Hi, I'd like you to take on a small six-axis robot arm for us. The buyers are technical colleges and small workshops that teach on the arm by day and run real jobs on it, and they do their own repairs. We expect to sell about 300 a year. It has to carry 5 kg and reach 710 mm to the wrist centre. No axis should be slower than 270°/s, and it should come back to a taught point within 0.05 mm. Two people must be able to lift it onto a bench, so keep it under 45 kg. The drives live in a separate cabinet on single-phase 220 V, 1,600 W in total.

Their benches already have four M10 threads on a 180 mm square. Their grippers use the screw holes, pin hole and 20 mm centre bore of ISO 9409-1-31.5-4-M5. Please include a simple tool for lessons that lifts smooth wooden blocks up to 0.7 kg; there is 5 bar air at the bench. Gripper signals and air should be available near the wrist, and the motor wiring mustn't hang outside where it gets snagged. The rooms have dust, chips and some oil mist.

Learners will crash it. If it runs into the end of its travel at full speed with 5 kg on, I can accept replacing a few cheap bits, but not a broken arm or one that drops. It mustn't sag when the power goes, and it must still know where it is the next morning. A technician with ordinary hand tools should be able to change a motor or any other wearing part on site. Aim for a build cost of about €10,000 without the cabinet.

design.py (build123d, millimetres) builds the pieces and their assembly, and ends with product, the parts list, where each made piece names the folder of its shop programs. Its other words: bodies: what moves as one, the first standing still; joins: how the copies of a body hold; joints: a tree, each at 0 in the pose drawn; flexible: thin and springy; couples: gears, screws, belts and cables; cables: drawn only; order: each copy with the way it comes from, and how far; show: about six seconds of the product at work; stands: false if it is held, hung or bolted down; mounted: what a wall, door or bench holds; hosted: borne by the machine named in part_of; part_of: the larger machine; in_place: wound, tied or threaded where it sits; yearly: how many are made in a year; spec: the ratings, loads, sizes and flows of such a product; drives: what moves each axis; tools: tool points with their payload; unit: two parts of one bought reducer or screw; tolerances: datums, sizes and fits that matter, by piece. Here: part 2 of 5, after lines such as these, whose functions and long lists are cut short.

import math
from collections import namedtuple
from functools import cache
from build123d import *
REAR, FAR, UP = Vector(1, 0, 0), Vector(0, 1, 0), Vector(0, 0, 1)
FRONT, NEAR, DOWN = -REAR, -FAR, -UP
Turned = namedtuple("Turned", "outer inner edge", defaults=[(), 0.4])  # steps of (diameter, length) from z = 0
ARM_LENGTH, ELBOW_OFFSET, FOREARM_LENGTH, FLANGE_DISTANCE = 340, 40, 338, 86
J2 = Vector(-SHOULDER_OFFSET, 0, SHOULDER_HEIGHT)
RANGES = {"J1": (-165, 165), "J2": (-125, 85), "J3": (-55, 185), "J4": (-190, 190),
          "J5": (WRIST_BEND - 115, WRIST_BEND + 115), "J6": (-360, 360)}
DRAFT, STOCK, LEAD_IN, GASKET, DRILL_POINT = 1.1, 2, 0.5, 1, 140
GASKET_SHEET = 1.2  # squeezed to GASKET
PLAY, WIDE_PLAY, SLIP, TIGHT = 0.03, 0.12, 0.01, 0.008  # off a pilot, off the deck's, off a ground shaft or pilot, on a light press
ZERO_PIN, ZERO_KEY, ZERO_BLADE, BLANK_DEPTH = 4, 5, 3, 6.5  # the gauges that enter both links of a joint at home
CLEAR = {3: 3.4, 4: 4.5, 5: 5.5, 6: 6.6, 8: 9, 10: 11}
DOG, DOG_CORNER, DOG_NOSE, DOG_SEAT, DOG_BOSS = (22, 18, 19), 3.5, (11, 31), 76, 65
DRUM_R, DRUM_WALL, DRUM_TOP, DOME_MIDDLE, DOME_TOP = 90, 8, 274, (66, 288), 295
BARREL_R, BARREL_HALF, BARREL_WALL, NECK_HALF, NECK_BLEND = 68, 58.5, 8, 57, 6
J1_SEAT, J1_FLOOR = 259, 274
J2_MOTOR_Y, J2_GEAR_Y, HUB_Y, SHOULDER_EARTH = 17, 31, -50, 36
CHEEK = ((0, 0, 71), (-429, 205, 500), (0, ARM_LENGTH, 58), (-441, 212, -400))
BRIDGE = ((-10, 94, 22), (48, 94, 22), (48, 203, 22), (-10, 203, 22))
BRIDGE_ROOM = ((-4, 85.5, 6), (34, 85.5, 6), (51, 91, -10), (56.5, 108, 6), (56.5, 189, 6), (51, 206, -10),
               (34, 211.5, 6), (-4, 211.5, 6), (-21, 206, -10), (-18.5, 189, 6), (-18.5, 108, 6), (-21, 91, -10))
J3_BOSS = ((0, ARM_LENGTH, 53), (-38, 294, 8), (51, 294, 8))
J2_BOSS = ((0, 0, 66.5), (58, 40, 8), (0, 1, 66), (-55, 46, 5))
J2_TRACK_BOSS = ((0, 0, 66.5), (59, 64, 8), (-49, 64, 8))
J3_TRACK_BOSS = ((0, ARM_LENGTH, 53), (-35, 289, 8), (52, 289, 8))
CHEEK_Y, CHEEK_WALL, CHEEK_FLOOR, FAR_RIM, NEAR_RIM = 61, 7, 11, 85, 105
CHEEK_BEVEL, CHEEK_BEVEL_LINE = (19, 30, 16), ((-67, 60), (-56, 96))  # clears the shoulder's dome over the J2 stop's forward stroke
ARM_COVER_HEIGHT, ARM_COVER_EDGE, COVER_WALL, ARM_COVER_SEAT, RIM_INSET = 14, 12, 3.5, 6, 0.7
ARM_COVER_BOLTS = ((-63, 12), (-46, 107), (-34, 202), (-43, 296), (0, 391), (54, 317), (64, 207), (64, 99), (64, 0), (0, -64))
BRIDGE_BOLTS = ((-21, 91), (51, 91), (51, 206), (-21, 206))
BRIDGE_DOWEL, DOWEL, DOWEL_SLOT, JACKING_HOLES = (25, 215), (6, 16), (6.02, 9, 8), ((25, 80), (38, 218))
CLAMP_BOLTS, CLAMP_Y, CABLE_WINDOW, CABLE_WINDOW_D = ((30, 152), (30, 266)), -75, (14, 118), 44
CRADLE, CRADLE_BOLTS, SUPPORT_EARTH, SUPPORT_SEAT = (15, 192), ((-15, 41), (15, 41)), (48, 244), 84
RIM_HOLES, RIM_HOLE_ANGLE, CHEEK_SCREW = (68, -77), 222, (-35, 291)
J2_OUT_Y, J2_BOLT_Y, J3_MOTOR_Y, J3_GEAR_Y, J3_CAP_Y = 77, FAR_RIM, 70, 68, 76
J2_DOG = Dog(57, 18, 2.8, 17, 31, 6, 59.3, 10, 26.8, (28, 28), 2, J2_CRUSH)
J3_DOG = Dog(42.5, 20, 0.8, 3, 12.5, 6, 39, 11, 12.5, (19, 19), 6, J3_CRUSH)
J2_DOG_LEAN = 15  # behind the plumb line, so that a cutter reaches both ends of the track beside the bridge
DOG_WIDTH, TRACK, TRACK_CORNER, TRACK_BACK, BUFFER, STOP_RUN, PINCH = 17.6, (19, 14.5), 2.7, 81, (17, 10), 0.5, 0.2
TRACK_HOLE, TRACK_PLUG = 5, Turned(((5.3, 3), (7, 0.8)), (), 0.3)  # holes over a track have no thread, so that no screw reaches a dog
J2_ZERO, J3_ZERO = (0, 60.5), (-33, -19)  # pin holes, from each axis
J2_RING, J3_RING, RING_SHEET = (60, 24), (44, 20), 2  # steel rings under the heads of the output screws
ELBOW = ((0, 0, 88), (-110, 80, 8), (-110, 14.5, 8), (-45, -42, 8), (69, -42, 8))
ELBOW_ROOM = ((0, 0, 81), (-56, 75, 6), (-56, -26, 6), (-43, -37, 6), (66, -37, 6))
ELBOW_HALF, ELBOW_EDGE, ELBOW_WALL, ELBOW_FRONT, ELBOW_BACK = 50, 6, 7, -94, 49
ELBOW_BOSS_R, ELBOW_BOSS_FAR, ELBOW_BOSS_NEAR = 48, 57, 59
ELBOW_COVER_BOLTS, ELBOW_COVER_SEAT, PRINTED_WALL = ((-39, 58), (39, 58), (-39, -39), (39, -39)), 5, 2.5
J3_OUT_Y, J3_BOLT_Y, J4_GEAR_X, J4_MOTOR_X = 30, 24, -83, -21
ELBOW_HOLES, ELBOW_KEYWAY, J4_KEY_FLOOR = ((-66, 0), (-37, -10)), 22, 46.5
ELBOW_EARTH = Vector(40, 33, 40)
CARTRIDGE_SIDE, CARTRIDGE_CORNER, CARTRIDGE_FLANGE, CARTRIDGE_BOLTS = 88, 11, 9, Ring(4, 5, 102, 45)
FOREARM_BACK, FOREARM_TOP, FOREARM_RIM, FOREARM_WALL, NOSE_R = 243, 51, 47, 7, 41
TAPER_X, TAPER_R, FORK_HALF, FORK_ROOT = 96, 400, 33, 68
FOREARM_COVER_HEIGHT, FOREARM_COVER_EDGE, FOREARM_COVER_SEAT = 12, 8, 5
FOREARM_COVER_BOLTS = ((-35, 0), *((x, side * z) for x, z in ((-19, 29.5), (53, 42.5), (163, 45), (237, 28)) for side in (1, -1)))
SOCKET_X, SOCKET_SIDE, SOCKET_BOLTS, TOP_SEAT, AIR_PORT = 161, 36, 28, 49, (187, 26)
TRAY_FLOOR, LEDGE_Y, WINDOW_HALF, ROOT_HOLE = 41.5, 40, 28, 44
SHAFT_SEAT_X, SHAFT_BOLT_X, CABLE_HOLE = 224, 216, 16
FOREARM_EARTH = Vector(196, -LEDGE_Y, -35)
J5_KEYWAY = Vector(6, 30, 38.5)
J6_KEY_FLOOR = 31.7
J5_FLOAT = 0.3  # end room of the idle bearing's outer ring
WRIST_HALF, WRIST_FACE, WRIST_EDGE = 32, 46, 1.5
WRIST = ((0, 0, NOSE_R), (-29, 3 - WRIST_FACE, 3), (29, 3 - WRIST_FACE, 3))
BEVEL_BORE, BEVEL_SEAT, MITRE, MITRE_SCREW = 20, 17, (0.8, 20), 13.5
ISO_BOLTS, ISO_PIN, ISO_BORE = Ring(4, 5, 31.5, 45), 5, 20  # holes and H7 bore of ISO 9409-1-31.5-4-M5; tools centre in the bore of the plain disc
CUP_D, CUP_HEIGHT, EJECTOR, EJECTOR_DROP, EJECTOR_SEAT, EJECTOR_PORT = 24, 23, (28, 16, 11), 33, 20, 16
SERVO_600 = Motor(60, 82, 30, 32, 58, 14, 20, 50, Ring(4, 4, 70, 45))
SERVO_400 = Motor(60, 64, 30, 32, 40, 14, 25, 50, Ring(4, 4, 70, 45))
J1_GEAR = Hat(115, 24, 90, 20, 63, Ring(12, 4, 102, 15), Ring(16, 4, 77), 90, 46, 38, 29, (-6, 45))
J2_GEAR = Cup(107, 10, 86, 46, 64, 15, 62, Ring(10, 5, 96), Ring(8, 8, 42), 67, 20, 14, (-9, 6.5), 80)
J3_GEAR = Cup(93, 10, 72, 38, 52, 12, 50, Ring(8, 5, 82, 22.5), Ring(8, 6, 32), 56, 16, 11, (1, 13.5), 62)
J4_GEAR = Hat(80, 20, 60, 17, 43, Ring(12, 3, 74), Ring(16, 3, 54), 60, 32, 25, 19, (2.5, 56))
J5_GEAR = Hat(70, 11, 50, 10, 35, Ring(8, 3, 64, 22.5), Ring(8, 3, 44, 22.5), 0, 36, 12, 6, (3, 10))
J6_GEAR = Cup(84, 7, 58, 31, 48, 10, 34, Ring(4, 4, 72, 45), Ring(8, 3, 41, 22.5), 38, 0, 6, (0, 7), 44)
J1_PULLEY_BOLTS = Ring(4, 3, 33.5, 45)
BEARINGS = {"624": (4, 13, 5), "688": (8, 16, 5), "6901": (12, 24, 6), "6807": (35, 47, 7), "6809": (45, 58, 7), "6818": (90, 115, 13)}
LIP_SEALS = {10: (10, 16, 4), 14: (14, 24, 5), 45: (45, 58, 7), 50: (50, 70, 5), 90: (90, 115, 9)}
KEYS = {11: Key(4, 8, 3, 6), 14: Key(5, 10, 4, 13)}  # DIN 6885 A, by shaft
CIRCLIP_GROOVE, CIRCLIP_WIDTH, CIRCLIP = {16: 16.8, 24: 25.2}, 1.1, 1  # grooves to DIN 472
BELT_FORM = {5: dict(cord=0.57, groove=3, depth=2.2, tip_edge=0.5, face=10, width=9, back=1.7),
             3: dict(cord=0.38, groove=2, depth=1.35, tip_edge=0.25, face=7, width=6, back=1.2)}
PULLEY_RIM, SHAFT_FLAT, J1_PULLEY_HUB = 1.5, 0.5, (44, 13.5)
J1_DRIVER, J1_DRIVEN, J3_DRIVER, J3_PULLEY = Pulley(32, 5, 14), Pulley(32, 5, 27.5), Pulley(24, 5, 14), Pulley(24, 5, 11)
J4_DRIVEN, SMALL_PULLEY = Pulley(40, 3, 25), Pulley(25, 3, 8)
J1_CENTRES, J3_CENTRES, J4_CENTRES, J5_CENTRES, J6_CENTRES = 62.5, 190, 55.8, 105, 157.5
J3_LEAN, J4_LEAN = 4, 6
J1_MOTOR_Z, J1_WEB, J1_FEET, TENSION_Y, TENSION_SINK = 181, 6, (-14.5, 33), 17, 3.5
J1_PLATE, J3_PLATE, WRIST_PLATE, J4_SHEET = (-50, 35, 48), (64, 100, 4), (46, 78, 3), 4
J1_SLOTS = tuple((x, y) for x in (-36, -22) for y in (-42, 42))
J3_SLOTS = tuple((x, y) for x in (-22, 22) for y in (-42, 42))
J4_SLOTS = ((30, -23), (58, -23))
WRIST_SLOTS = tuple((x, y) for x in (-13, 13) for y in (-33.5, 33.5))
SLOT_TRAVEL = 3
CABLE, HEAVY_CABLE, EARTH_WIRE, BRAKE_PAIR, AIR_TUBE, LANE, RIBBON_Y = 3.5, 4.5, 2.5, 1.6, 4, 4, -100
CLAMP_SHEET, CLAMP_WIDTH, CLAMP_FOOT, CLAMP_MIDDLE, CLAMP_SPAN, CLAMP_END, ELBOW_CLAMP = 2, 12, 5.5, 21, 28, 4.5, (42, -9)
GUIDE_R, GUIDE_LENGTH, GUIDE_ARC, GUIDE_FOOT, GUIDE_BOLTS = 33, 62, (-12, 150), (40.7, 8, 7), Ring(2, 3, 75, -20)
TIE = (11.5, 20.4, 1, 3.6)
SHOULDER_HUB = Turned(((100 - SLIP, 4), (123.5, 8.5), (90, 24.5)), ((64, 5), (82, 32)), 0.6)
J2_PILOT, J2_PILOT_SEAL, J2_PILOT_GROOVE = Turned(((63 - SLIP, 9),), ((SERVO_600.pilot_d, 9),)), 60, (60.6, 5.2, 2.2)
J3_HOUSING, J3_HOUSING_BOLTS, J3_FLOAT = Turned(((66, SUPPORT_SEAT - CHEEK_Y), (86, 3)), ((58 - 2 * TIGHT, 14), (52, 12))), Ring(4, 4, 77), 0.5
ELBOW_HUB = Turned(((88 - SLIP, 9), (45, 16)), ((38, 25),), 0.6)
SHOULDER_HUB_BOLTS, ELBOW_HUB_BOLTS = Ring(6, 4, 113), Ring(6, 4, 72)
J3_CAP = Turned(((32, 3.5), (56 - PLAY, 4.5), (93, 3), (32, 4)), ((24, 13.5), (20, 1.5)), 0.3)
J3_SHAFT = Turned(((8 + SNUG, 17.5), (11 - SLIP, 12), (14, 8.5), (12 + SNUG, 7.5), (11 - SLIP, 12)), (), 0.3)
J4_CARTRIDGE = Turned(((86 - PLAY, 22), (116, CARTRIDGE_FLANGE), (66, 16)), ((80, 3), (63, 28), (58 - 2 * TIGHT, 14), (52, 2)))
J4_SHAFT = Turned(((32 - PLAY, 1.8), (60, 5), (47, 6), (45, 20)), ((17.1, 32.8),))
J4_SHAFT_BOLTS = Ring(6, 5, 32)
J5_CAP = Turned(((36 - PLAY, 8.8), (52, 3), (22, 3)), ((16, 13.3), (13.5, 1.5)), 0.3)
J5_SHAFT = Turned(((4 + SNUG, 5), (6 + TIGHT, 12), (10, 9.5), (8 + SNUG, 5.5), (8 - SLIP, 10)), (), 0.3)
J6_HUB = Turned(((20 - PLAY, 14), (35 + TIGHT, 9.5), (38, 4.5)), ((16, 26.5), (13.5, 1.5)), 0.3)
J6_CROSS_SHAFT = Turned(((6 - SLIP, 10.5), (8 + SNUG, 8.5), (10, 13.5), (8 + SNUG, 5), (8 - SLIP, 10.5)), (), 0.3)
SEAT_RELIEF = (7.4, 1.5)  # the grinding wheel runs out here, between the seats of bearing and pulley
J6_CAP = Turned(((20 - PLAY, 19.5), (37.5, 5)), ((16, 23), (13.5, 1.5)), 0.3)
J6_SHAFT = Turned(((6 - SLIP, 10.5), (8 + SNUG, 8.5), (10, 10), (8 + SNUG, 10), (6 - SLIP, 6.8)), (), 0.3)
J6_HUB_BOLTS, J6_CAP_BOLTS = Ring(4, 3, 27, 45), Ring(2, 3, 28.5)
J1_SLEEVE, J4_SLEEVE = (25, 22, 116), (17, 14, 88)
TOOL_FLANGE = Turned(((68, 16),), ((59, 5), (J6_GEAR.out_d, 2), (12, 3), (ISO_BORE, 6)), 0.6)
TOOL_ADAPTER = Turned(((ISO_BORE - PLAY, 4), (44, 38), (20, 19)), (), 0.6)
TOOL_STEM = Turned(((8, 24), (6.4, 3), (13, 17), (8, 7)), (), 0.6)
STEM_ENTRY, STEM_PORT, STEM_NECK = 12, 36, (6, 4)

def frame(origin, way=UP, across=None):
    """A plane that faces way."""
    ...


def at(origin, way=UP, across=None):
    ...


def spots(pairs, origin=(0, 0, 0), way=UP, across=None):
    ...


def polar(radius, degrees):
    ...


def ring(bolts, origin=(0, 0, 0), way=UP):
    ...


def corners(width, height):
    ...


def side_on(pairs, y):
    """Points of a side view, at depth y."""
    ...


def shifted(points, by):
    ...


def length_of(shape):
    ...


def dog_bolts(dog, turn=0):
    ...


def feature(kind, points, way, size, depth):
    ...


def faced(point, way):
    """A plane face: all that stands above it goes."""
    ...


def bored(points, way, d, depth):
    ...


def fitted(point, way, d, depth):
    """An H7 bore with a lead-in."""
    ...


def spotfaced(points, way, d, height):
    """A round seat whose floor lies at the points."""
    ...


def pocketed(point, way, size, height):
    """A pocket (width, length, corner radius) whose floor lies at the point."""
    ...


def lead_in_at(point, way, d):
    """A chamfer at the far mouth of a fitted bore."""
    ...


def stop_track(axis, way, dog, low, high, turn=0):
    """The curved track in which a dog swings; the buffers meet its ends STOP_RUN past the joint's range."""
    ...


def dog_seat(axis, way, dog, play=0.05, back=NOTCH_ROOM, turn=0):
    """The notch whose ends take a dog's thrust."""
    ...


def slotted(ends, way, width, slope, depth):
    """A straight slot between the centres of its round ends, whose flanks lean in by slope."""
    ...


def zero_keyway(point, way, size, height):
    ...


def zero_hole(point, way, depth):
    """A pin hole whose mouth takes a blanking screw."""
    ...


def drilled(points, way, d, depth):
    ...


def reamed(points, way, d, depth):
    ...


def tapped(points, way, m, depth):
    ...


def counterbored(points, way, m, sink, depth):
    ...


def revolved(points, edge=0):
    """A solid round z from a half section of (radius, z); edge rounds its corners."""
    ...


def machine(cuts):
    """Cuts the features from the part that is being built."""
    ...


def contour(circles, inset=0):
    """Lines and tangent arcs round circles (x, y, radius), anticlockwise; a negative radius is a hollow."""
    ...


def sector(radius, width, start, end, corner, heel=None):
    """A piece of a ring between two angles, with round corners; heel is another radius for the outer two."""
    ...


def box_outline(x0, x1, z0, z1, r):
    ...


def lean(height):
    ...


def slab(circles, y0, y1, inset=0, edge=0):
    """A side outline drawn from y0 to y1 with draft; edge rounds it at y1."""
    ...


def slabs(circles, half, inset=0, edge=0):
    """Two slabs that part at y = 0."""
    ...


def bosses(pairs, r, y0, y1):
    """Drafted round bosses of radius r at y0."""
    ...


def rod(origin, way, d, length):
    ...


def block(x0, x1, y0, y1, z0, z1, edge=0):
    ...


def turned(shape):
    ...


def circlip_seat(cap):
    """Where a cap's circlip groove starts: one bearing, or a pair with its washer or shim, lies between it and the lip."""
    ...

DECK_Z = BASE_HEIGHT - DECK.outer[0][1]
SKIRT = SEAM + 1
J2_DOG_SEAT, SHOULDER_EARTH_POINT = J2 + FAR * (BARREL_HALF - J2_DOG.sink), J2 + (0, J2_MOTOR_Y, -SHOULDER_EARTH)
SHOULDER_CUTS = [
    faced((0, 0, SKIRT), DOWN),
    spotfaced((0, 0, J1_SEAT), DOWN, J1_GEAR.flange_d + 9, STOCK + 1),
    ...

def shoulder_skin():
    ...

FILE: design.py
@cache
def shoulder_room():
    inner, bulkhead = DRUM_R - DRUM_WALL, J2_MOTOR_Y - STOCK
    with BuildPart() as room:
        add(block(-53, 27, -49, 49, J1_FLOOR, 345, edge=8))
        add(rod((0, 0, J1_SEAT), UP, 110, 100), mode=Mode.INTERSECT)
        add(rod(J2 + FAR * bulkhead, FAR, 2 * (BARREL_R - 1), BARREL_HALF), mode=Mode.SUBTRACT)
        add(at(J2_DOG_SEAT, FAR) * revolved([(0, -17), (BARREL_R - 3, -17), (BARREL_R + 3, -5), (BARREL_R + 3, J2_DOG.sink), (0, J2_DOG.sink)]),
            mode=Mode.SUBTRACT)  # boss behind the J2 dog's notch
        add(rod(J2 + NEAR * 38, NEAR, 2 * (BARREL_R - 1), BARREL_HALF), mode=Mode.SUBTRACT)
        add(at(J2, FAR) * revolved([
            (0, -70), (48, -70), (48, -38), (BARREL_R - BARREL_WALL, -34), (BARREL_R - BARREL_WALL, bulkhead), (29, bulkhead),
            (29, J2_GEAR_Y + STOCK), (52, J2_GEAR_Y + STOCK), (52, 70), (0, 70)], edge=2.5))
        add(revolved([(0, SKIRT - 10), (inner, SKIRT - 10), (inner, 268), (78, 272), (63, 272), (60, 269), (60, J1_SEAT - STOCK),
                      (10, J1_SEAT - STOCK), (10, J1_FLOOR + 5), (0, J1_FLOOR + 5)], edge=2.5))
        add(block(10, 46, -24, 24, J1_FLOOR + 2, 287, edge=5))
        add(block(-DRUM_R - 5, -DOG_BOSS, -20, 20, SKIRT - 15, J1_SEAT - 3, edge=3), mode=Mode.SUBTRACT)  # boss round the stop dog's root
    return room.part


def make_shoulder():
    with BuildPart() as shoulder:
        add(shoulder_skin())
        add(shoulder_room(), mode=Mode.SUBTRACT)
        machine(SHOULDER_CUTS)
    return shoulder.part


HUB_SEAT, HUB_PILOT, HUB_FLANGE = 4, SHOULDER_HUB.outer[0][1], SHOULDER_HUB.outer[1][1]
HUB_LIP, HUB_BORE = SHOULDER_HUB.inner[0][1], SHOULDER_HUB.inner[1][0]
SHOULDER_HUB_CUTS = [
    *counterbored(ring(SHOULDER_HUB_BOLTS, (0, 0, HUB_PILOT + HUB_FLANGE)), UP, SHOULDER_HUB_BOLTS.m, HUB_FLANGE - HUB_SEAT, HUB_FLANGE),
    pocketed((0, 0, HUB_LIP + 0.5), DOWN, (SERVO_600.side + 2, SERVO_600.side + 2, 7), HUB_LIP + 0.5),  # the motor's flange passes here
    feature("groove", (0, 0, 0), DOWN, (HUB_BORE / 2 - 8.6, 17, 50, 130, 4.5), HUB_LIP + 0.5),  # the harness's way
    tapped(ring(GUIDE_BOLTS), DOWN, GUIDE_BOLTS.m, HUB_LIP + 1.5),
]


def make_shoulder_hub():
    with BuildPart() as hub:
        add(turned(SHOULDER_HUB))
        machine(SHOULDER_HUB_CUTS)
    return hub.part


def make_j2_pilot_ring():
    """Bonded on the motor's pilot, it fills a bore through which the wave generator leaves with the motor."""
    root, start, width = J2_PILOT_GROOVE
    with BuildPart() as pilot:
        add(turned(J2_PILOT))
        add(Pos(0, 0, start) * tube(root + 5, root, width), mode=Mode.SUBTRACT)
    return pilot.part


TIE_Z = HUB_Y + HUB_PILOT - HUB_LIP - RIBBON_Y - LANE / 2


def make_j2_cable_guide():
    """A smooth drum round the motor's tail, screwed into the hub from outside: the harness is tied to it, and winds on it as J2 swings forward"""
    (rim, foot, ear), first = GUIDE_FOOT, GUIDE_BOLTS.start
    with BuildPart() as guide:
        extrude(sector(GUIDE_R + PRINTED_WALL / 2, PRINTED_WALL, *GUIDE_ARC, 1), amount=GUIDE_LENGTH)
        with BuildSketch():
            add(sector((GUIDE_R + rim) / 2, rim - GUIDE_R, first - ear, first + 180 + ear, 1))
            with Locations(*ring(GUIDE_BOLTS)):
                Circle(CLEAR[GUIDE_BOLTS.m] / 2, mode=Mode.SUBTRACT)
        extrude(amount=foot)
        with Locations(*((GUIDE_R, 0, TIE_Z + side * (TIE[1] / 2 + 1)) for side in (-1, 1))):
            Box(10, TIE[3] + 1, 2, mode=Mode.SUBTRACT)
    return guide.part


# ================================================================ upper arm
ARM_END = UP * ARM_LENGTH
J3_MOTOR = ARM_END + (DOWN * J3_CENTRES).rotate(Axis.Y, -J3_LEAN) + FAR * J3_MOTOR_Y
UPPER_ARM_CUTS = [
    faced(FAR * FAR_RIM, FAR),
    tapped(side_on(ARM_COVER_BOLTS, FAR_RIM), FAR, 4, 11),
    *zero_hole(side_on([J2_ZERO], TRACK_BACK), FAR, TRACK_BACK - CHEEK_Y + 1),
    drilled(ring(J2_GEAR.out_bolts, FAR * J2_BOLT_Y, FAR), FAR, CLEAR[J2_GEAR.out_bolts.m], J2_BOLT_Y - J2_OUT_Y + 0.5),
    spotfaced(ARM_END + FAR * J3_CAP_Y, FAR, J3_GEAR.flange_d + 1, FAR_RIM - J3_CAP_Y),
    drilled(ring(J3_GEAR.flange_bolts, ARM_END + FAR * J3_CAP_Y, FAR), FAR, CLEAR[J3_GEAR.flange_bolts.m], J3_CAP_Y - J3_GEAR_Y + 0.5),
    pocketed(J3_MOTOR, FAR, (J3_PLATE[0] + 2, J3_PLATE[1] + 6, 7), STOCK),
    pocketed(J3_MOTOR + NEAR * CHEEK_FLOOR, FAR, (64, 68, 7), CHEEK_FLOOR),
    tapped(spots(J3_SLOTS, J3_MOTOR, FAR), FAR, 5, 11),
    fitted(ARM_END + FAR * J3_CAP_Y, FAR, J3_GEAR.pilot_d, J3_CAP_Y - J3_GEAR_Y + STOCK + 0.5),
    faced(NEAR * CHEEK_Y, NEAR),
    tapped(side_on(BRIDGE_BOLTS, -CHEEK_Y), NEAR, 8, 20),
    reamed(side_on([BRIDGE_DOWEL], -CHEEK_Y), NEAR, DOWEL[0], 10),
    tapped(side_on([CHEEK_SCREW], CHEEK_Y), NEAR, 5, 9.5),
    bored(FAR * CHEEK_Y, NEAR, J2_GEAR.body_d + 3, J2_OUT_Y - 2 - CHEEK_Y),
    fitted(FAR * (J2_OUT_Y - 2), NEAR, J2_GEAR.out_d, 2),
    bored(ARM_END + FAR * CHEEK_Y, NEAR, J3_GEAR.flange_d + 1, J3_GEAR_Y - CHEEK_Y),
    lead_in_at(ARM_END + FAR * J3_GEAR_Y, NEAR, J3_GEAR.pilot_d),
    stop_track(FAR * CHEEK_Y, NEAR, J2_DOG, *RANGES["J2"], J2_DOG_LEAN),
]
FAR_CHEEK_BEVEL = slotted(side_on(CHEEK_BEVEL_LINE, CHEEK_Y), NEAR, *CHEEK_BEVEL)
RIM_WAY = side_on([polar(1, RIM_HOLE_ANGLE)], 0)[0]
RIM_POINTS = [RIM_WAY * CHEEK[0][2] + FAR * y for y in RIM_HOLES]
FAR_RIM_HOLE = drilled(RIM_POINTS[0], RIM_WAY, TRACK_HOLE, CHEEK_WALL)  # over the J2 dog's track
NEAR_RIM_HOLE = tapped(RIM_POINTS[1], RIM_WAY, 6, BLANK_DEPTH)


def cheek(side, face, rim):
    """One side of the upper arm: a tray with bosses for its cover's screws."""
    floor, top = side * (CHEEK_Y + CHEEK_FLOOR), side * (rim + STOCK)
    with BuildPart() as tray:
        add(slab(CHEEK, side * face, top))
        add(slab(CHEEK, top, floor, inset=CHEEK_WALL, edge=3), mode=Mode.SUBTRACT)
        add(bosses(ARM_COVER_BOLTS, 5.8, floor - side, top))
    return tray.part


@cache
def upper_arm_skin():
    end, floor = -CHEEK_Y - STOCK, CHEEK_Y + CHEEK_FLOOR
    with BuildPart() as skin:
        add(slab(BRIDGE, CHEEK_Y, end))
        add(slab(BRIDGE_ROOM, end, CHEEK_Y, edge=3), mode=Mode.SUBTRACT)
        add(bosses([BRIDGE_DOWEL], 8.5, CHEEK_Y, end))
        add(cheek(1, CHEEK_Y, FAR_RIM))
        add(slab(J2_TRACK_BOSS, floor - 1, TRACK_BACK))
        add(bosses([(0, 0)], 52, floor - 1, J2_BOLT_Y + STOCK))
        fillet(skin.edges(Select.NEW), 3)
        add(slab(J3_BOSS, floor - 1, J3_CAP_Y + STOCK))
    return skin.part


def make_upper_arm():
    with BuildPart() as arm:
        add(upper_arm_skin())
        machine([*UPPER_ARM_CUTS, FAR_CHEEK_BEVEL, FAR_RIM_HOLE])
    return arm.part


def pressure_ring(size, bolts):
    with BuildPart() as washer:
        with BuildSketch():
            Circle(size[0] / 2)
            Circle(size[1] / 2, mode=Mode.SUBTRACT)
            with Locations(*ring(bolts)):
                Circle(CLEAR[bolts.m] / 2, mode=Mode.SUBTRACT)
        extrude(amount=RING_SHEET)
    return washer.part


def make_j2_pressure_ring():
    return pressure_ring(J2_RING, J2_GEAR.out_bolts)


def make_j3_pressure_ring():
    return pressure_ring(J3_RING, J3_GEAR.out_bolts)


TRAY_BOLTS = (*CLAMP_BOLTS, *((CRADLE[0] + x, CRADLE[1] + z) for x, z in CRADLE_BOLTS))
BRIDGE_SEAT = CHEEK_Y + CHEEK_FLOOR - STOCK
J2_IDLER_SEAT = BEARINGS["6818"][1], BEARINGS["6818"][2] + LIP_SEALS[90][2]
DOWEL_SLOT_FLOOR = side_on([BRIDGE_DOWEL], -CHEEK_Y - DOWEL_SLOT[2])[0]

# The side support centres on the J2 journal, and one dowel in a slot clocks it. The J3 idle bearing's housing floats 0.25 on its screws, and so
# takes up the 0.11 by which the journals' distance strays.
SIDE_SUPPORT_CUTS = [
    faced(NEAR * NEAR_RIM, NEAR),
    tapped(side_on(ARM_COVER_BOLTS, -NEAR_RIM), NEAR, 4, 10),
    *counterbored(side_on(BRIDGE_BOLTS, -BRIDGE_SEAT - 3), NEAR, 8, 3, CHEEK_FLOOR + 1 + STOCK),
    spotfaced(side_on(TRAY_BOLTS, CLAMP_Y), NEAR, 16, STOCK + 1),
    tapped(side_on(TRAY_BOLTS, CLAMP_Y), NEAR, 4, 7.2),
    spotfaced(side_on([SUPPORT_EARTH], -SUPPORT_SEAT), NEAR, 16, STOCK + 1),
    tapped(side_on([SUPPORT_EARTH], -SUPPORT_SEAT), NEAR, 4, 7.2),
    spotfaced(ARM_END + NEAR * SUPPORT_SEAT, NEAR, J3_HOUSING.outer[1][0] + 2, STOCK + 1),
    tapped(ring(J3_HOUSING_BOLTS, ARM_END + NEAR * SUPPORT_SEAT, NEAR), NEAR, J3_HOUSING_BOLTS.m, 10),
    bored(side_on([CABLE_WINDOW], -CHEEK_Y - CHEEK_FLOOR), NEAR, CABLE_WINDOW_D, CHEEK_FLOOR + STOCK + 0.5),
    tapped(side_on(JACKING_HOLES, -CHEEK_Y - CHEEK_FLOOR), NEAR, 6, CHEEK_FLOOR + STOCK + 2),
    *zero_hole(shifted(side_on([J3_ZERO], -SUPPORT_SEAT), ARM_END), NEAR, SUPPORT_SEAT - CHEEK_Y + STOCK + 1),
    faced(NEAR * CHEEK_Y, FAR),
    fitted(NEAR * CHEEK_Y, FAR, J2_IDLER_SEAT[0] - 2 * TIGHT, J2_IDLER_SEAT[1]),
    bored(ARM_END + NEAR * CHEEK_Y, FAR, J3_HOUSING.outer[0][0] + 2 * J3_FLOAT, SUPPORT_SEAT - CHEEK_Y + 0.5),
    pocketed(DOWEL_SLOT_FLOOR, FAR, (*DOWEL_SLOT[:2], 2.9), DOWEL_SLOT[2]),
    stop_track(ARM_END + NEAR * CHEEK_Y, FAR, J3_DOG, *RANGES["J3"]),
    slotted(side_on(CHEEK_BEVEL_LINE, -CHEEK_Y), FAR, *CHEEK_BEVEL),
]
SIGHT_HOLE = drilled(Vector(0, -CHEEK_Y - 8, ARM_LENGTH + CHEEK[2][2]), UP, TRACK_HOLE, CHEEK_WALL)  # over the J3 dog's track


@cache
def side_support_skin():
    face, floor = STOCK - CHEEK_Y, 1 - CHEEK_Y - CHEEK_FLOOR
    with BuildPart() as skin:
        add(cheek(-1, CHEEK_Y - STOCK, NEAR_RIM))
        add(bosses(TRAY_BOLTS, 7, floor, CLAMP_Y - STOCK) + bosses([SUPPORT_EARTH], 7, floor, -SUPPORT_SEAT - STOCK))
        fillet(skin.edges(Select.NEW), 3)
        for boss, bore, top in ((J2_BOSS, J2_IDLER_SEAT[0], CHEEK_Y + J2_IDLER_SEAT[1] + 4), (J3_TRACK_BOSS, J3_HOUSING.outer[0][0], SUPPORT_SEAT + STOCK)):
            add(slab(boss, floor, -top))
            add(bosses([boss[0][:2]], bore / 2 - 3, -top, face), mode=Mode.SUBTRACT)
    return skin.part


def make_side_support():
    with BuildPart() as support:
        add(side_support_skin())
        machine([*SIDE_SUPPORT_CUTS, SIGHT_HOLE, NEAR_RIM_HOLE])
    return support.part


J3_HOUSING_TOP, J3_HOUSING_FLANGE = length_of(J3_HOUSING), J3_HOUSING.outer[1][1]
J3_HOUSING_CUTS = [
    drilled(ring(J3_HOUSING_BOLTS, (0, 0, J3_HOUSING_TOP)), UP, CLEAR[J3_HOUSING_BOLTS.m], J3_HOUSING_FLANGE + 0.5),
    drilled([Vector(*J3_ZERO, J3_HOUSING_TOP).rotate(Axis.Z, 90 * k) for k in range(4)], UP, CLEAR[6], J3_HOUSING_FLANGE + 0.5),  # for the zero pin, any way round
]


def make_j3_idle_housing():
    with BuildPart() as housing:
        add(turned(J3_HOUSING))
        machine(J3_HOUSING_CUTS)
    return housing.part


def pulley_room(pairs, height, d):
    """A cover's roof is spotfaced where a pulley runs close under it."""
    return spotfaced(side_on(pairs, height - COVER_WALL + 1), NEAR, d, 2)


def arm_cover_cuts(way):
    top = side_on(ARM_COVER_BOLTS, way.Y * ARM_COVER_HEIGHT)
    cuts = [faced((0, 0, 0), -way), *counterbored(top, way, 4, ARM_COVER_HEIGHT - ARM_COVER_SEAT, ARM_COVER_HEIGHT)]
    return cuts + [pulley_room([(J3_MOTOR.X, J3_MOTOR.Z)], ARM_COVER_HEIGHT, 50)] * (way == FAR)


@cache
def cover_shapes(circles, inset, height, edge, bolts, boss_r):
    """Skin and room of a shallow cast cover that rises from y = 0 to height, with a boss for each screw."""
    side = math.copysign(1, height)
    rim, roof = -side * STOCK, height - side * COVER_WALL
    with BuildPart() as hollow:
        add(slab(circles, rim, roof, inset=inset + COVER_WALL + 0.7, edge=edge - COVER_WALL))
        add(bosses(bolts, boss_r, roof + side, rim), mode=Mode.SUBTRACT)
    return slab(circles, rim, height, inset=inset, edge=edge), hollow.part


def arm_cover_shapes(side):
    return cover_shapes(CHEEK, RIM_INSET, side * ARM_COVER_HEIGHT, ARM_COVER_EDGE, ARM_COVER_BOLTS, 6.5)


def arm_cover(way):
    skin, room = arm_cover_shapes(way.Y)
    with BuildPart() as cover:
        add(skin)
        add(room, mode=Mode.SUBTRACT)
        machine(arm_cover_cuts(way))
    return cover.part


def make_belt_cover():
    return arm_cover(FAR)


def make_harness_cover():
    return arm_cover(NEAR)


def rim_gasket(circles, inset, width, bolts, m):
    with BuildPart() as gasket:
        with BuildSketch():
            add(contour(circles, inset))
            add(contour(circles, inset + width), mode=Mode.SUBTRACT)
            with Locations(*bolts):
                Circle(m + 1)
                Circle(CLEAR[m] / 2, mode=Mode.SUBTRACT)
        extrude(amount=GASKET_SHEET)
    return gasket.part


def make_arm_gasket():
    return rim_gasket(CHEEK, RIM_INSET, 5.5, ARM_COVER_BOLTS, 4)


# ================================================================ elbow
ELBOW_NOSE = Vector(ELBOW_FRONT, 0, ELBOW_OFFSET)
J4_MOTOR = Vector(J4_MOTOR_X, 0, ELBOW_OFFSET) + (DOWN * J4_CENTRES).rotate(Axis.X, -J4_LEAN)
J4_PLATE_SEAT = J4_MOTOR + FRONT * J4_SHEET
ELBOW_CUTS = [
    faced(FAR * ELBOW_BOSS_FAR, FAR),
    bored(FAR * ELBOW_BOSS_FAR, FAR, J3_GEAR.body_d + 2, ELBOW_BOSS_FAR - J3_OUT_Y - 2),
    fitted(FAR * (J3_OUT_Y + 2), FAR, J3_GEAR.out_d, 2),
    drilled(ring(J3_GEAR.out_bolts, FAR * J3_OUT_Y, FAR), FAR, CLEAR[J3_GEAR.out_bolts.m], J3_OUT_Y - J3_BOLT_Y + STOCK + RING_SHEET + 0.5),
    faced(NEAR * ELBOW_BOSS_NEAR, NEAR),
    fitted(NEAR * ELBOW_BOSS_NEAR, NEAR, ELBOW_HUB.outer[0][0] + SLIP, ELBOW_BOSS_NEAR + HUB_Y),
    dog_seat(NEAR * ELBOW_BOSS_NEAR, NEAR, J3_DOG, play=0.4),
    tapped(ring(ELBOW_HUB_BOLTS, FAR * HUB_Y, NEAR), NEAR, ELBOW_HUB_BOLTS.m, 11),
    spotfaced(FAR * J3_BOLT_Y, NEAR, J3_RING[0] + 1, STOCK + RING_SHEET + 1),
    faced(ELBOW_NOSE, FRONT),
    pocketed(ELBOW_NOSE + REAR * CARTRIDGE_FLANGE, FRONT, (CARTRIDGE_SIDE + 1, CARTRIDGE_SIDE + 1, 7), CARTRIDGE_FLANGE),
    fitted(ELBOW_NOSE + REAR * CARTRIDGE_FLANGE, FRONT, J4_CARTRIDGE.outer[0][0] + PLAY, 24),
    tapped(ring(CARTRIDGE_BOLTS, ELBOW_NOSE + REAR * CARTRIDGE_FLANGE, FRONT), FRONT, CARTRIDGE_BOLTS.m, 10),
    faced(REAR * ELBOW_BACK, REAR),
    tapped(spots(ELBOW_COVER_BOLTS, REAR * ELBOW_BACK, REAR), REAR, 3, 7),
    pocketed((J4_PLATE_SEAT.X, -25, 26), REAR, (24, 60, 11), STOCK + 1),
    spotfaced(ELBOW_EARTH, REAR, 16, STOCK + 1),
    tapped(ELBOW_EARTH, REAR, 4, 7.2),
    zero_keyway(ELBOW_NOSE + UP * J4_KEY_FLOOR, UP, (2 * ELBOW_KEYWAY, ZERO_KEY), 2),
    tapped(spots(ELBOW_HOLES, UP * ELBOW[0][2]), UP, 6, ELBOW_WALL + 2),
]
ELBOW_LUG_HOLES = [tapped(spots(J4_SLOTS, J4_PLATE_SEAT, FRONT, UP), REAR, 5, 9)]


@cache
def elbow_skin():
    with BuildPart() as skin:
        add(slabs(ELBOW, ELBOW_HALF, edge=ELBOW_EDGE))
        ends = slabs(box_outline(ELBOW_FRONT - STOCK - 1, ELBOW_BACK + STOCK + 1, -100, 120, 5), ELBOW_HALF + 5)
        add(ends[0] + ends[1], mode=Mode.INTERSECT)
        add(bosses([(0, 0)], ELBOW_BOSS_R, 40, ELBOW_BOSS_FAR + STOCK))
        add(bosses([(0, 0)], ELBOW_BOSS_R, -40, -ELBOW_BOSS_NEAR - STOCK))
        add(bosses([(0, 0)], 35, ELBOW_BOSS_FAR + STOCK, J3_OUT_Y + 2 + STOCK), mode=Mode.SUBTRACT)
    return skin.part


@cache
def elbow_room():
    half = ELBOW_HALF - ELBOW_WALL
    with BuildPart() as room:
        add(slabs(ELBOW_ROOM, half, edge=3))
        add(rod(FAR * (J3_BOLT_Y - RING_SHEET - STOCK), FAR, 86, half), mode=Mode.SUBTRACT)  # round the J3 reducer
        add(rod(NEAR * (half - 2), NEAR, 84, 5), mode=Mode.SUBTRACT)  # pad for the hub's screws
        add(block(-41, J4_PLATE_SEAT.X + STOCK, -half - 5, -23, 6, 52, edge=2), mode=Mode.SUBTRACT)  # lug for the motor plate
        add(Pos(ELBOW_EARTH) * block(-12, STOCK, -6, 15, -6, 6, edge=2), mode=Mode.SUBTRACT)  # lug for the earth screw
        for y, z in ELBOW_COVER_BOLTS:
            add(rod((ELBOW_BACK - 14, y, z), REAR, 13, 30), mode=Mode.SUBTRACT)
        add(rod((-42, 0, ELBOW_OFFSET), FRONT, J4_GEAR.flange_d + 3, 65))
        add(rod(NEAR * 20, NEAR, 47, 50))
    return room.part


def make_elbow_housing():
    with BuildPart() as elbow:
        add(elbow_skin())
        add(elbow_room(), mode=Mode.SUBTRACT)
        machine(ELBOW_CUTS + ELBOW_LUG_HOLES)
    return elbow.part


def make_elbow_cover():
    rim = frame(REAR * (ELBOW_BACK + GASKET), REAR)
    with BuildPart() as hollow:
        add(slabs(ELBOW, ELBOW_HALF - PRINTED_WALL, inset=PRINTED_WALL, edge=ELBOW_EDGE - PRINTED_WALL))
        add([rod(p, REAR, 13, 50) for p in spots(ELBOW_COVER_BOLTS, REAR * ELBOW_BACK, REAR)], mode=Mode.SUBTRACT)
        for y, z in ELBOW_COVER_BOLTS:
            add(block(ELBOW_BACK, 99, *sorted((y, 1.3 * y)), z - 5, z + 5), mode=Mode.SUBTRACT)
    with BuildPart() as cover:
        add(slabs(ELBOW, ELBOW_HALF, edge=ELBOW_EDGE))
        add(hollow.part, mode=Mode.SUBTRACT)
        split(bisect_by=rim)
        machine(counterbored(spots(ELBOW_COVER_BOLTS, rim.origin + REAR * 40, REAR), REAR, 3, 40 - ELBOW_COVER_SEAT, 40))
    return cover.part


def make_elbow_gasket():
    top = math.sqrt(ELBOW[0][2] ** 2 - (ELBOW_BACK + GASKET) ** 2) - 1
    outline = box_outline(-ELBOW_HALF, ELBOW_HALF, 1 - ELBOW_HALF, top, 9)
    return rim_gasket(outline, 0, 8, ELBOW_COVER_BOLTS, 3)


ELBOW_HUB_CUTS = [
    *counterbored(ring(ELBOW_HUB_BOLTS, (0, 0, ELBOW_HUB.outer[0][1])), UP, ELBOW_HUB_BOLTS.m,
                  ELBOW_HUB.outer[0][1] - HUB_SEAT, ELBOW_HUB.outer[0][1]),
    dog_seat((0, 0, ELBOW_HUB.outer[0][1]), UP, J3_DOG),
    tapped(spots(dog_bolts(J3_DOG), (0, 0, ELBOW_HUB.outer[0][1] - J3_DOG.sink)), UP, J3_DOG.m, 8),
    reamed((*J3_ZERO, ELBOW_HUB.outer[0][1]), UP, ZERO_PIN, 10),
]


def make_elbow_hub():
    with BuildPart() as hub:
        add(turned(ELBOW_HUB))
        machine(ELBOW_HUB_CUTS)
    return hub.part


CARTRIDGE_FACE, CARTRIDGE_SINK = J4_CARTRIDGE.outer[0][1] + CARTRIDGE_FLANGE, 5.5
J4_CARTRIDGE_CUTS = [
    *counterbored(ring(CARTRIDGE_BOLTS, (0, 0, CARTRIDGE_FACE)), UP, CARTRIDGE_BOLTS.m, CARTRIDGE_SINK, CARTRIDGE_FLANGE),
    tapped(ring(J4_GEAR.flange_bolts, (0, 0, J4_CARTRIDGE.inner[0][1])), DOWN, J4_GEAR.flange_bolts.m, 6),
]


def make_j4_cartridge():
    with BuildPart() as cartridge:
        add(turned(J4_CARTRIDGE))
        with BuildSketch():
            RectangleRounded(CARTRIDGE_SIDE, CARTRIDGE_SIDE, CARTRIDGE_CORNER)
        extrude(amount=length_of(J4_CARTRIDGE), mode=Mode.INTERSECT)
        machine(J4_CARTRIDGE_CUTS)
    return cartridge.part


J4_SHAFT_FLANGE = J4_SHAFT.outer[1][1]
J4_SHAFT_CUTS = [
    drilled(ring(J4_GEAR.hub_bolts, (0, 0, J4_SHAFT.outer[0][1])), DOWN, CLEAR[J4_GEAR.hub_bolts.m], J4_SHAFT_FLANGE + 0.5),
    tapped(ring(J4_SHAFT_BOLTS, (0, 0, length_of(J4_SHAFT))), UP, J4_SHAFT_BOLTS.m, 9),
]


def make_j4_shaft():
    with BuildPart() as shaft:
        add(turned(J4_SHAFT))
        machine(J4_SHAFT_CUTS)
    return shaft.part


# ================================================================ forearm
def forearm_outline(back, corner):
    return ((0, 0, NOSE_R), (TAPER_X, TAPER_R - FOREARM_TOP, TAPER_R), (back - corner, corner - FOREARM_TOP, corner),
            (back - corner, FOREARM_TOP - corner, corner), (TAPER_X, FOREARM_TOP - TAPER_R, TAPER_R))


FOREARM_SIDE = forearm_outline(FOREARM_BACK + 0.5, 10)
J5_MOTOR, J6_MOTOR = Vector(J5_CENTRES, LEDGE_Y, 0), Vector(J6_CENTRES, -LEDGE_Y, 0)
SOCKET_SEAT, AIR_SEAT = Vector(SOCKET_X, 0, TOP_SEAT), Vector(*AIR_PORT, TOP_SEAT)
J5_ZERO = zero_keyway(J5_KEYWAY, UP, (ZERO_KEY, 28), 5)
SPARE_PORT = tapped(Vector(*AIR_PORT, lean(AIR_PORT[1] - 10) - FOREARM_TOP), DOWN, 6, FOREARM_WALL + 2)
FOREARM_CUTS = [
    *(cut for way, motor in ((FAR, J5_MOTOR), (NEAR, J6_MOTOR)) for cut in (
        faced(way * FOREARM_RIM, way),
        tapped(side_on(FOREARM_COVER_BOLTS, way.Y * FOREARM_RIM), way, 3, 7),
        pocketed(motor, way, (WRIST_PLATE[0] + 6, WRIST_PLATE[1] + 1, 4.5), FOREARM_RIM - LEDGE_Y),
        tapped(spots(WRIST_SLOTS, motor, way), way, 4, 9))),
    spotfaced(FAR * LEDGE_Y, FAR, J5_CAP.outer[1][0] + 2, 3),
    drilled(ring(J5_GEAR.hub_bolts, FAR * LEDGE_Y, FAR), FAR, CLEAR[J5_GEAR.hub_bolts.m], LEDGE_Y - FORK_HALF + STOCK),
    pocketed((SHAFT_BOLT_X - 12, -22, 0), FAR, (24, 2 * WINDOW_HALF - 1, 8.5), 22 + TRAY_FLOOR + 1),  # seat of the J4 shaft's screws
    fitted(NEAR * TRAY_FLOOR, NEAR, BEARINGS["6807"][1], BEARINGS["6807"][2] + J5_FLOAT),
    fitted(FAR * (FORK_HALF - STOCK), NEAR, J5_GEAR.recess_d, LEDGE_Y - FORK_HALF + STOCK + 0.5),
    lead_in_at(FAR * LEDGE_Y, FAR, J5_GEAR.recess_d),
    spotfaced(FOREARM_EARTH, NEAR, 16, 3),
    tapped(FOREARM_EARTH, NEAR, 4, 9),
    faced(REAR * FOREARM_BACK, REAR),
    bored(REAR * FOREARM_BACK, REAR, J4_CARTRIDGE.outer[2][0] + 2, FOREARM_BACK - SHAFT_SEAT_X - 3),
    fitted(REAR * (SHAFT_SEAT_X + 3), REAR, J4_SHAFT.outer[3][0], 3),
    drilled(REAR * SHAFT_SEAT_X, REAR, CABLE_HOLE, SHAFT_SEAT_X - SHAFT_BOLT_X + 0.5),
    drilled(ring(J4_SHAFT_BOLTS, REAR * SHAFT_SEAT_X, REAR), REAR, CLEAR[J4_SHAFT_BOLTS.m], SHAFT_SEAT_X - SHAFT_BOLT_X + 0.5),
    pocketed((0, 0, -30), UP, (84, 2 * FORK_HALF, 11), 60),  # inner faces of the fork
    pocketed(SOCKET_SEAT, UP, (SOCKET_SIDE + 1, SOCKET_SIDE + 1, 4.5), 3),
    bored(SOCKET_SEAT, UP, 22, FOREARM_WALL),
    tapped(spots(corners(SOCKET_BOLTS, SOCKET_BOLTS), SOCKET_SEAT), UP, 3, 7),
    spotfaced(AIR_SEAT, UP, 15, 3),
    tapped(AIR_SEAT, UP, 6, 8),
    pocketed((FOREARM_BACK - 12, 0, TOP_SEAT), UP, (14, 40, 4.5), 3),  # pad for the J4 zero gauge
    tapped(spots(((0, -13), (0, 13)), (FOREARM_BACK - 12, 0, TOP_SEAT)), UP, 4, 8),
    zero_keyway((FOREARM_BACK, 0, J4_KEY_FLOOR), UP, (32, ZERO_KEY), 5),
    J5_ZERO,
]


@cache
def forearm_skin():
    rim = FOREARM_RIM + STOCK
    with BuildPart() as skin:
        add(slabs(forearm_outline(FOREARM_BACK + STOCK + 1, 2), rim))
        for side in (1, -1):
            add(slab(forearm_outline(FOREARM_BACK, 12), side * rim, side * TRAY_FLOOR, inset=FOREARM_WALL, edge=2), mode=Mode.SUBTRACT)
            add(bosses(FOREARM_COVER_BOLTS, 4.5, side * (TRAY_FLOOR - 1), side * rim))
    return skin.part


@cache
def forearm_room():
    root, back, gap = FORK_ROOT + FOREARM_WALL, SHAFT_BOLT_X - STOCK, FORK_HALF + 0.5
    with BuildPart() as room:
        add(block(-60, FORK_ROOT, -gap, gap, -70, 70, edge=5))
        for way in (FAR, NEAR):
            add(rod(way * (FORK_HALF - 1.5), way, 56, 5), mode=Mode.SUBTRACT)
        add(block(root, back, -FORK_HALF, FORK_HALF, FOREARM_WALL - FOREARM_TOP, FOREARM_TOP - FOREARM_WALL, edge=3))
        add(block(root + 5, back - 4, -60, 60, -WINDOW_HALF, WINDOW_HALF, edge=6))
        add(rod(REAR * (FORK_ROOT - 5), REAR, ROOT_HOLE, 20))
        add(rod(NEAR * 20, NEAR, BEARINGS["6807"][1] - 2 * STOCK, 30))
        add(rod(REAR * (SHAFT_SEAT_X + 3 + STOCK), REAR, J4_CARTRIDGE.outer[2][0] - STOCK, 25))
    return room.part


def make_forearm():
    with BuildPart() as forearm:
        add(forearm_skin())
        add(forearm_room(), mode=Mode.SUBTRACT)
        machine([*FOREARM_CUTS, SPARE_PORT])
    return forearm.part


FOREARM_COVER_CUTS = [
    faced((0, 0, 0), NEAR),
    pulley_room(((J5_CENTRES, 0), (J6_CENTRES, 0)), FOREARM_COVER_HEIGHT, 35),
    *counterbored(side_on(FOREARM_COVER_BOLTS, FOREARM_COVER_HEIGHT), FAR, 3, FOREARM_COVER_HEIGHT - FOREARM_COVER_SEAT, FOREARM_COVER_HEIGHT),
]


def forearm_cover_shapes():
    return cover_shapes(FOREARM_SIDE, lean(FOREARM_RIM), FOREARM_COVER_HEIGHT, FOREARM_COVER_EDGE, FOREARM_COVER_BOLTS, 5.5)


def make_forearm_cover():
    skin, room = forearm_cover_shapes()
    with BuildPart() as cover:
        add(skin)
        add(room, mode=Mode.SUBTRACT)
        machine(FOREARM_COVER_CUTS)
    return cover.part


def make_forearm_gasket():
    return rim_gasket(FOREARM_SIDE, lean(FOREARM_RIM), 5, FOREARM_COVER_BOLTS, 3)


# ================================================================ wrist and tool
J5_SEAT = FORK_HALF - J5_GEAR.hub - J5_GEAR.flange
J6_CAP_SEAT = BEVEL_SEAT + 1 + J6_CAP.outer[0][1]
ZERO_PLUG = Vector(-34, -22, -27)
WRIST_CUTS = [
    fitted(FAR * WRIST_HALF, FAR, J5_GEAR.flange_d, WRIST_HALF - J5_SEAT),
    tapped(ring(J5_GEAR.flange_bolts, FAR * J5_SEAT, FAR), FAR, J5_GEAR.flange_bolts.m, 6),
    fitted(NEAR * WRIST_HALF, NEAR, BEVEL_BORE, WRIST_HALF - 3),
    tapped(ring(J6_HUB_BOLTS, NEAR * WRIST_HALF, NEAR), NEAR, J6_HUB_BOLTS.m, 6.5),
    fitted(DOWN * WRIST_FACE, DOWN, J6_GEAR.pilot_d, WRIST_FACE - J6_CAP_SEAT),
    fitted(DOWN * J6_CAP_SEAT, DOWN, BEVEL_BORE, J6_CAP_SEAT - 3),
    tapped(ring(J6_CAP_BOLTS, DOWN * J6_CAP_SEAT), DOWN, J6_CAP_BOLTS.m, 5.5),
    tapped(ring(J6_GEAR.flange_bolts, DOWN * WRIST_FACE), DOWN, J6_GEAR.flange_bolts.m, 10),
    spotfaced(ZERO_PLUG, FRONT, 10, 5),
    tapped(ZERO_PLUG, FRONT, 5, 9),
    J5_ZERO,
    zero_keyway((-J6_KEY_FLOOR, 0, 8 - WRIST_FACE), FRONT, (ZERO_KEY, 24), 5),
]


@cache
def wrist_blank():
    with BuildPart() as blank:
        with BuildSketch(Plane.XZ):
            add(contour(WRIST))
        extrude(amount=WRIST_HALF, both=True)
    return blank.part


def make_wrist_body():
    with BuildPart() as wrist:
        add(wrist_blank())
        chamfer(wrist.faces().filter_by(Axis.Y).edges(), WRIST_EDGE)
        machine(WRIST_CUTS)
    return wrist.part


FLANGE_TOP, FLANGE_WEB, FLANGE_SINK = length_of(TOOL_FLANGE), 9, 4
TOOL_FLANGE_CUTS = [
    *counterbored(ring(J6_GEAR.out_bolts, (0, 0, FLANGE_TOP)), UP, J6_GEAR.out_bolts.m, FLANGE_SINK, FLANGE_WEB),
    tapped(ring(ISO_BOLTS, (0, 0, FLANGE_TOP)), UP, ISO_BOLTS.m, FLANGE_WEB + 2),
    reamed((ISO_BOLTS.circle / 2, 0, FLANGE_TOP), UP, ISO_PIN, FLANGE_WEB + 1),
    zero_keyway((-J6_KEY_FLOOR, 0, FLANGE_TOP / 2), FRONT, (ZERO_KEY, 24), 2.5),
]


def make_tool_flange():
    with BuildPart() as flange:
        add(turned(TOOL_FLANGE))
        machine(TOOL_FLANGE_CUTS)
    return flange.part


ADAPTER_SPIGOT, ADAPTER_BODY, ADAPTER_SINK = TOOL_ADAPTER.outer[0][1], TOOL_ADAPTER.outer[1][1], 10
EJECTOR_POINT = Vector(0, EJECTOR_SEAT, ADAPTER_SPIGOT + EJECTOR_DROP)
TOOL_ADAPTER_CUTS = [
    *counterbored(ring(ISO_BOLTS, (0, 0, ADAPTER_SPIGOT + ADAPTER_BODY)), UP, ISO_BOLTS.m, ADAPTER_SINK, ADAPTER_BODY),
    tapped((0, 0, length_of(TOOL_ADAPTER)), UP, 8, STEM_ENTRY + 3),
    reamed((ISO_BOLTS.circle / 2, 0, ADAPTER_SPIGOT), DOWN, ISO_PIN, 5),
    pocketed(EJECTOR_POINT + UP * 6, FAR, (36, EJECTOR[1] + 12.2, 7), 3),
    tapped(EJECTOR_POINT, FAR, 4, 10),
]


def make_tool_adapter():
    with BuildPart() as adapter:
        add(turned(TOOL_ADAPTER))
        machine(TOOL_ADAPTER_CUTS)
    return adapter.part


STEM_FLAT, CUP_SEAT = Vector(0, 5, STEM_PORT), length_of(TOOL_STEM) - TOOL_STEM.outer[-1][1]
TOOL_STEM_CUTS = [
    pocketed(STEM_FLAT, FAR, (22, 11, 4.5), 2),
    tapped(STEM_FLAT, FAR, 5, 4),
    drilled((0, 0, length_of(TOOL_STEM)), UP, 3, length_of(TOOL_STEM) - STEM_PORT),
]


def make_tool_stem():
    with BuildPart() as stem:
        add(turned(TOOL_STEM))
        add(Pos(0, 0, CUP_SEAT) * tube(TOOL_STEM.outer[-1][0], *STEM_NECK), mode=Mode.SUBTRACT)
        machine(TOOL_STEM_CUTS)
    return stem.part

# ================================================================ bearing caps and input shafts
# The J3 and J5 shafts run in a bearing beside the pulley and a floating one beyond the wave generator, 39 and 26.5 apart. Belt pulls of
# 110 and 60 N put 142 and 80 N on the first: 47,000 and 21,000 hours at 3000 rpm. A lip seal parts each gear room from its belt.
def bearing_cap(shape, cuts):
    with BuildPart() as cap:
        add(turned(shape))
        add(rod((0, 0, circlip_seat(shape)), UP, CIRCLIP_GROOVE[round(shape.inner[0][0])], CIRCLIP_WIDTH), mode=Mode.SUBTRACT)
        machine(cuts)
    return cap.part


CAP_FLANGE, CAP_SINK = 3, 3.5
J3_CAP_CUTS = [drilled(ring(J3_GEAR.flange_bolts, (0, 0, length_of(J3_CAP) - J3_CAP.outer[-1][1])), UP, CLEAR[5], CAP_FLANGE + 0.5)]
J5_CAP_CUTS = [drilled(ring(J5_GEAR.hub_bolts, (0, 0, length_of(J5_CAP) - J5_CAP.outer[-1][1])), UP, CLEAR[3], CAP_FLANGE + 0.5)]
J6_HUB_CUTS = counterbored(ring(J6_HUB_BOLTS, (0, 0, length_of(J6_HUB))), UP, 3, CAP_SINK, length_of(J6_HUB) - J6_HUB.outer[0][1])
J6_CAP_CUTS = counterbored(ring(J6_CAP_BOLTS, (0, 0, length_of(J6_CAP))), UP, 3, CAP_SINK, J6_CAP.outer[1][1])


def make_j3_bearing_cap():
    return bearing_cap(J3_CAP, J3_CAP_CUTS)


def make_j5_bearing_cap():
    return bearing_cap(J5_CAP, J5_CAP_CUTS)


def make_wrist_hub():
    return bearing_cap(J6_HUB, J6_HUB_CUTS)


def make_j6_bearing_cap():
    return bearing_cap(J6_CAP, J6_CAP_CUTS)


def end_flat(shape, end, length, step=0):
    """A flat from the first (0) or last (-1) end of a shaft, on the given step."""
    middle = length_of(shape) + 1 - length / 2 if end else length / 2 - 1
    return pocketed((round(shape.outer[step or end][0]) / 2 - SHAFT_FLAT, 0, middle), REAR, (16, length + 2, 3.5), 1)


J3_KEY, MOTOR_KEY = KEYS[J3_GEAR.bore], KEYS[SERVO_600.shaft_d]
J3_SHAFT_KEYS = (J3_SHAFT.outer[0][1] + J3_KEY.z, length_of(J3_SHAFT) - 5)
J3_SHAFT_CUTS = [*(pocketed((J3_KEY.floor, 0, z), REAR, (J3_KEY.width, J3_KEY.length, 1.9), 3) for z in J3_SHAFT_KEYS), tapped((0, 0, 0), DOWN, 3, 7)]
J5_SHAFT_CUTS = [end_flat(J5_SHAFT, 0, 16.8, step=1), end_flat(J5_SHAFT, -1, 8)]
J6_CROSS_SHAFT_CUTS = [end_flat(J6_CROSS_SHAFT, 0, 9), end_flat(J6_CROSS_SHAFT, -1, 8)]
J6_SHAFT_CUTS = [end_flat(J6_SHAFT, 0, 9), end_flat(J6_SHAFT, -1, J6_SHAFT.outer[-1][1]), tapped((0, 0, length_of(J6_SHAFT)), UP, 3, 7)]


def pulley_seat(shape):
    """Where a shaft's last step starts."""
    return length_of(shape) - shape.outer[-1][1]


def input_shaft(shape, cuts, relief=None):
    with BuildPart() as shaft:
        add(turned(shape))
        if relief:
            add(Pos(0, 0, pulley_seat(shape)) * tube(max(shape.outer)[0], *relief), mode=Mode.SUBTRACT)
        machine(cuts)
    return shaft.part


def make_j3_input_shaft():
    return input_shaft(J3_SHAFT, J3_SHAFT_CUTS)


def make_j5_input_shaft():
    return input_shaft(J5_SHAFT, J5_SHAFT_CUTS, SEAT_RELIEF)


def make_j6_cross_shaft():
    return input_shaft(J6_CROSS_SHAFT, J6_CROSS_SHAFT_CUTS, SEAT_RELIEF)


def make_j6_input_shaft():
    return input_shaft(J6_SHAFT, J6_SHAFT_CUTS)


def tube(outside, bore, length):
    with BuildPart() as sleeve:
        with BuildSketch():
            Circle(outside / 2)
            Circle(bore / 2, mode=Mode.SUBTRACT)
        extrude(amount=length)
    return sleeve.part


def make_j1_cable_sleeve():
    return tube(*J1_SLEEVE)


def make_j4_cable_sleeve():
    return tube(*J4_SLEEVE)


# ================================================================ pulleys and motor plates
def tip_radius(pulley):
    return round(pulley.teeth * pulley.pitch / (2 * math.pi) - BELT_FORM[pulley.pitch]["cord"], 2)


def pulley_blank(pulley):
    """Rim and toothed part; the J1 reducer's pulley has a hub under them."""
    d, face = 2 * tip_radius(pulley), BELT_FORM[pulley.pitch]["face"]
    outer = ((round(d + 4), PULLEY_RIM), (d, face))
    if pulley == J1_DRIVEN:
        return Turned((J1_PULLEY_HUB, *outer), ((J1_GEAR.shaft_d, 3), (pulley.bore, J1_PULLEY_HUB[1] - 3 + PULLEY_RIM + face)), 0.3)
    return Turned(outer, ((pulley.bore, PULLEY_RIM + face),), 0.3)


def pulley_holes(pulley):
    """A set screw in the root of a groove, or screws into the end of the hollow shaft."""
    form, top = BELT_FORM[pulley.pitch], length_of(pulley_blank(pulley))
    if pulley == J1_DRIVEN:
        return [drilled(ring(J1_PULLEY_BOLTS, (0, 0, top)), UP, CLEAR[J1_PULLEY_BOLTS.m], top - 2.5)]
    return [tapped((tip_radius(pulley), 0, top - form["face"] / 2), REAR, 3, tip_radius(pulley) - pulley.bore / 2 + 1.5)]


def tip_edge_centre(pulley):
    """Centre of the round between a groove's flank and the tip of the tooth, for the groove on +X."""
    form = BELT_FORM[pulley.pitch]
    y = form["groove"] / 2 + form["tip_edge"]
    return math.sqrt((tip_radius(pulley) - form["tip_edge"]) ** 2 - y ** 2), y


def toothed_pulley(pulley):
    form, blank = BELT_FORM[pulley.pitch], pulley_blank(pulley)
    (x, y), beyond = tip_edge_centre(pulley), 1.1
    with BuildSketch() as groove:  # HTD form, the tips rounded for the belt
        Polygon((x, -y), (beyond * x, -beyond * y), (beyond * x, beyond * y), (x, y), align=None)
        with Locations((x, y), (x, -y)):
            Circle(form["tip_edge"], mode=Mode.SUBTRACT)
        with Locations((tip_radius(pulley) - form["depth"] + form["groove"], 0)):
            SlotOverall(2 * form["groove"], form["groove"])
    with BuildPart() as wheel:
        add(turned(blank))
        with BuildSketch(Plane.XY.offset(length_of(blank))):
            with PolarLocations(0, pulley.teeth):
                add(groove.sketch)
        extrude(amount=-form["face"], mode=Mode.SUBTRACT)
        machine(pulley_holes(pulley))
        if pulley.bore in KEYS:
            add(keyway(pulley.bore), mode=Mode.SUBTRACT)
    return wheel.part


def keyway(bore):
    key = KEYS[bore]
    return block(0, key.floor + key.width + 0.3, -key.width / 2, key.width / 2, -20, 20)


def make_j1_motor_pulley():
    return toothed_pulley(J1_DRIVER)


def make_j1_input_pulley():
    return toothed_pulley(J1_DRIVEN)


def make_j3_motor_pulley():
    return toothed_pulley(J3_DRIVER)


def make_j3_pulley():
    return toothed_pulley(J3_PULLEY)


def make_j4_input_pulley():
    return toothed_pulley(J4_DRIVEN)


def make_wrist_pulley():
    return toothed_pulley(SMALL_PULLEY)


def motor_threads(motor, sheet):
    return [tapped(ring(motor.bolts, (0, 0, sheet)), UP, motor.bolts.m, sheet + 2)]


def motor_plate(outline, sheet, motor, slots, m, turn=0):
    """Carries a motor; its slots tension the belt."""
    with BuildPart() as plate:
        with BuildSketch():
            add(contour(outline))
            Circle(motor.pilot_d / 2 + 0.15, mode=Mode.SUBTRACT)
            with Locations(*slots):
                SlotCenterToCenter(SLOT_TRAVEL, CLEAR[m], rotation=turn, mode=Mode.SUBTRACT)
        extrude(amount=sheet)
        machine(motor_threads(motor, sheet))
    return plate.part


def j1_plate_outline():
    front, back, half = J1_PLATE[0] + 4, J1_PLATE[1] - 4, J1_PLATE[2] - 4
    return (front, -half, 4), (back, -half, 4), (back, half, 4), (front, half, 4), (front, 34, 4), (-J1_CENTRES, 0, -29), (front, -34, 4)


J1_PLATE_HEIGHT = DECK_Z - J1_MOTOR_Z
J1_PLATE_CUTS = [
    pocketed((J1_FEET[0] + 30, 0, J1_WEB), UP, (60, 2 * J1_PLATE[2] + 20, 8.5), J1_PLATE_HEIGHT - J1_WEB),
    pocketed((J1_FEET[0] - 18, 0, J1_WEB), UP, (60, 2 * J1_FEET[1], 8.5), J1_PLATE_HEIGHT - J1_WEB),  # the belt's way
    bored((0, 0, J1_WEB), UP, 57, 2),  # room for the pulley's rim
    fitted((0, 0, 0), DOWN, SERVO_400.pilot_d, J1_WEB - 1.5),
    *motor_threads(SERVO_400, J1_WEB),
    tapped([(J1_PLATE[1], side * TENSION_Y, J1_WEB / 2) for side in (-1, 1)], REAR, 3, 9),
    *(pocketed(p - way * 0.5, way, (CLEAR[5] + SLOT_TRAVEL, CLEAR[5], 2.7), J1_PLATE_HEIGHT / 2 + 0.5)
      for way in (UP, DOWN) for p in spots(J1_SLOTS, (0, 0, J1_PLATE_HEIGHT / 2))),
]


def make_j1_motor_plate():
    """Its two broad feet lead the motor's heat into the deck."""
    with BuildPart() as plate:
        extrude(contour(j1_plate_outline()), amount=J1_PLATE_HEIGHT)
        machine(J1_PLATE_CUTS)
    return plate.part


def make_j3_motor_plate():
    width, length, sheet = J3_PLATE
    return motor_plate(box_outline(-width / 2, width / 2, -length / 2, length / 2, 7), sheet, SERVO_400, J3_SLOTS, 5, turn=90)


J4_CLAMP_THREAD = tapped((*ELBOW_CLAMP, J4_SHEET), UP, 4, J4_SHEET + 2)
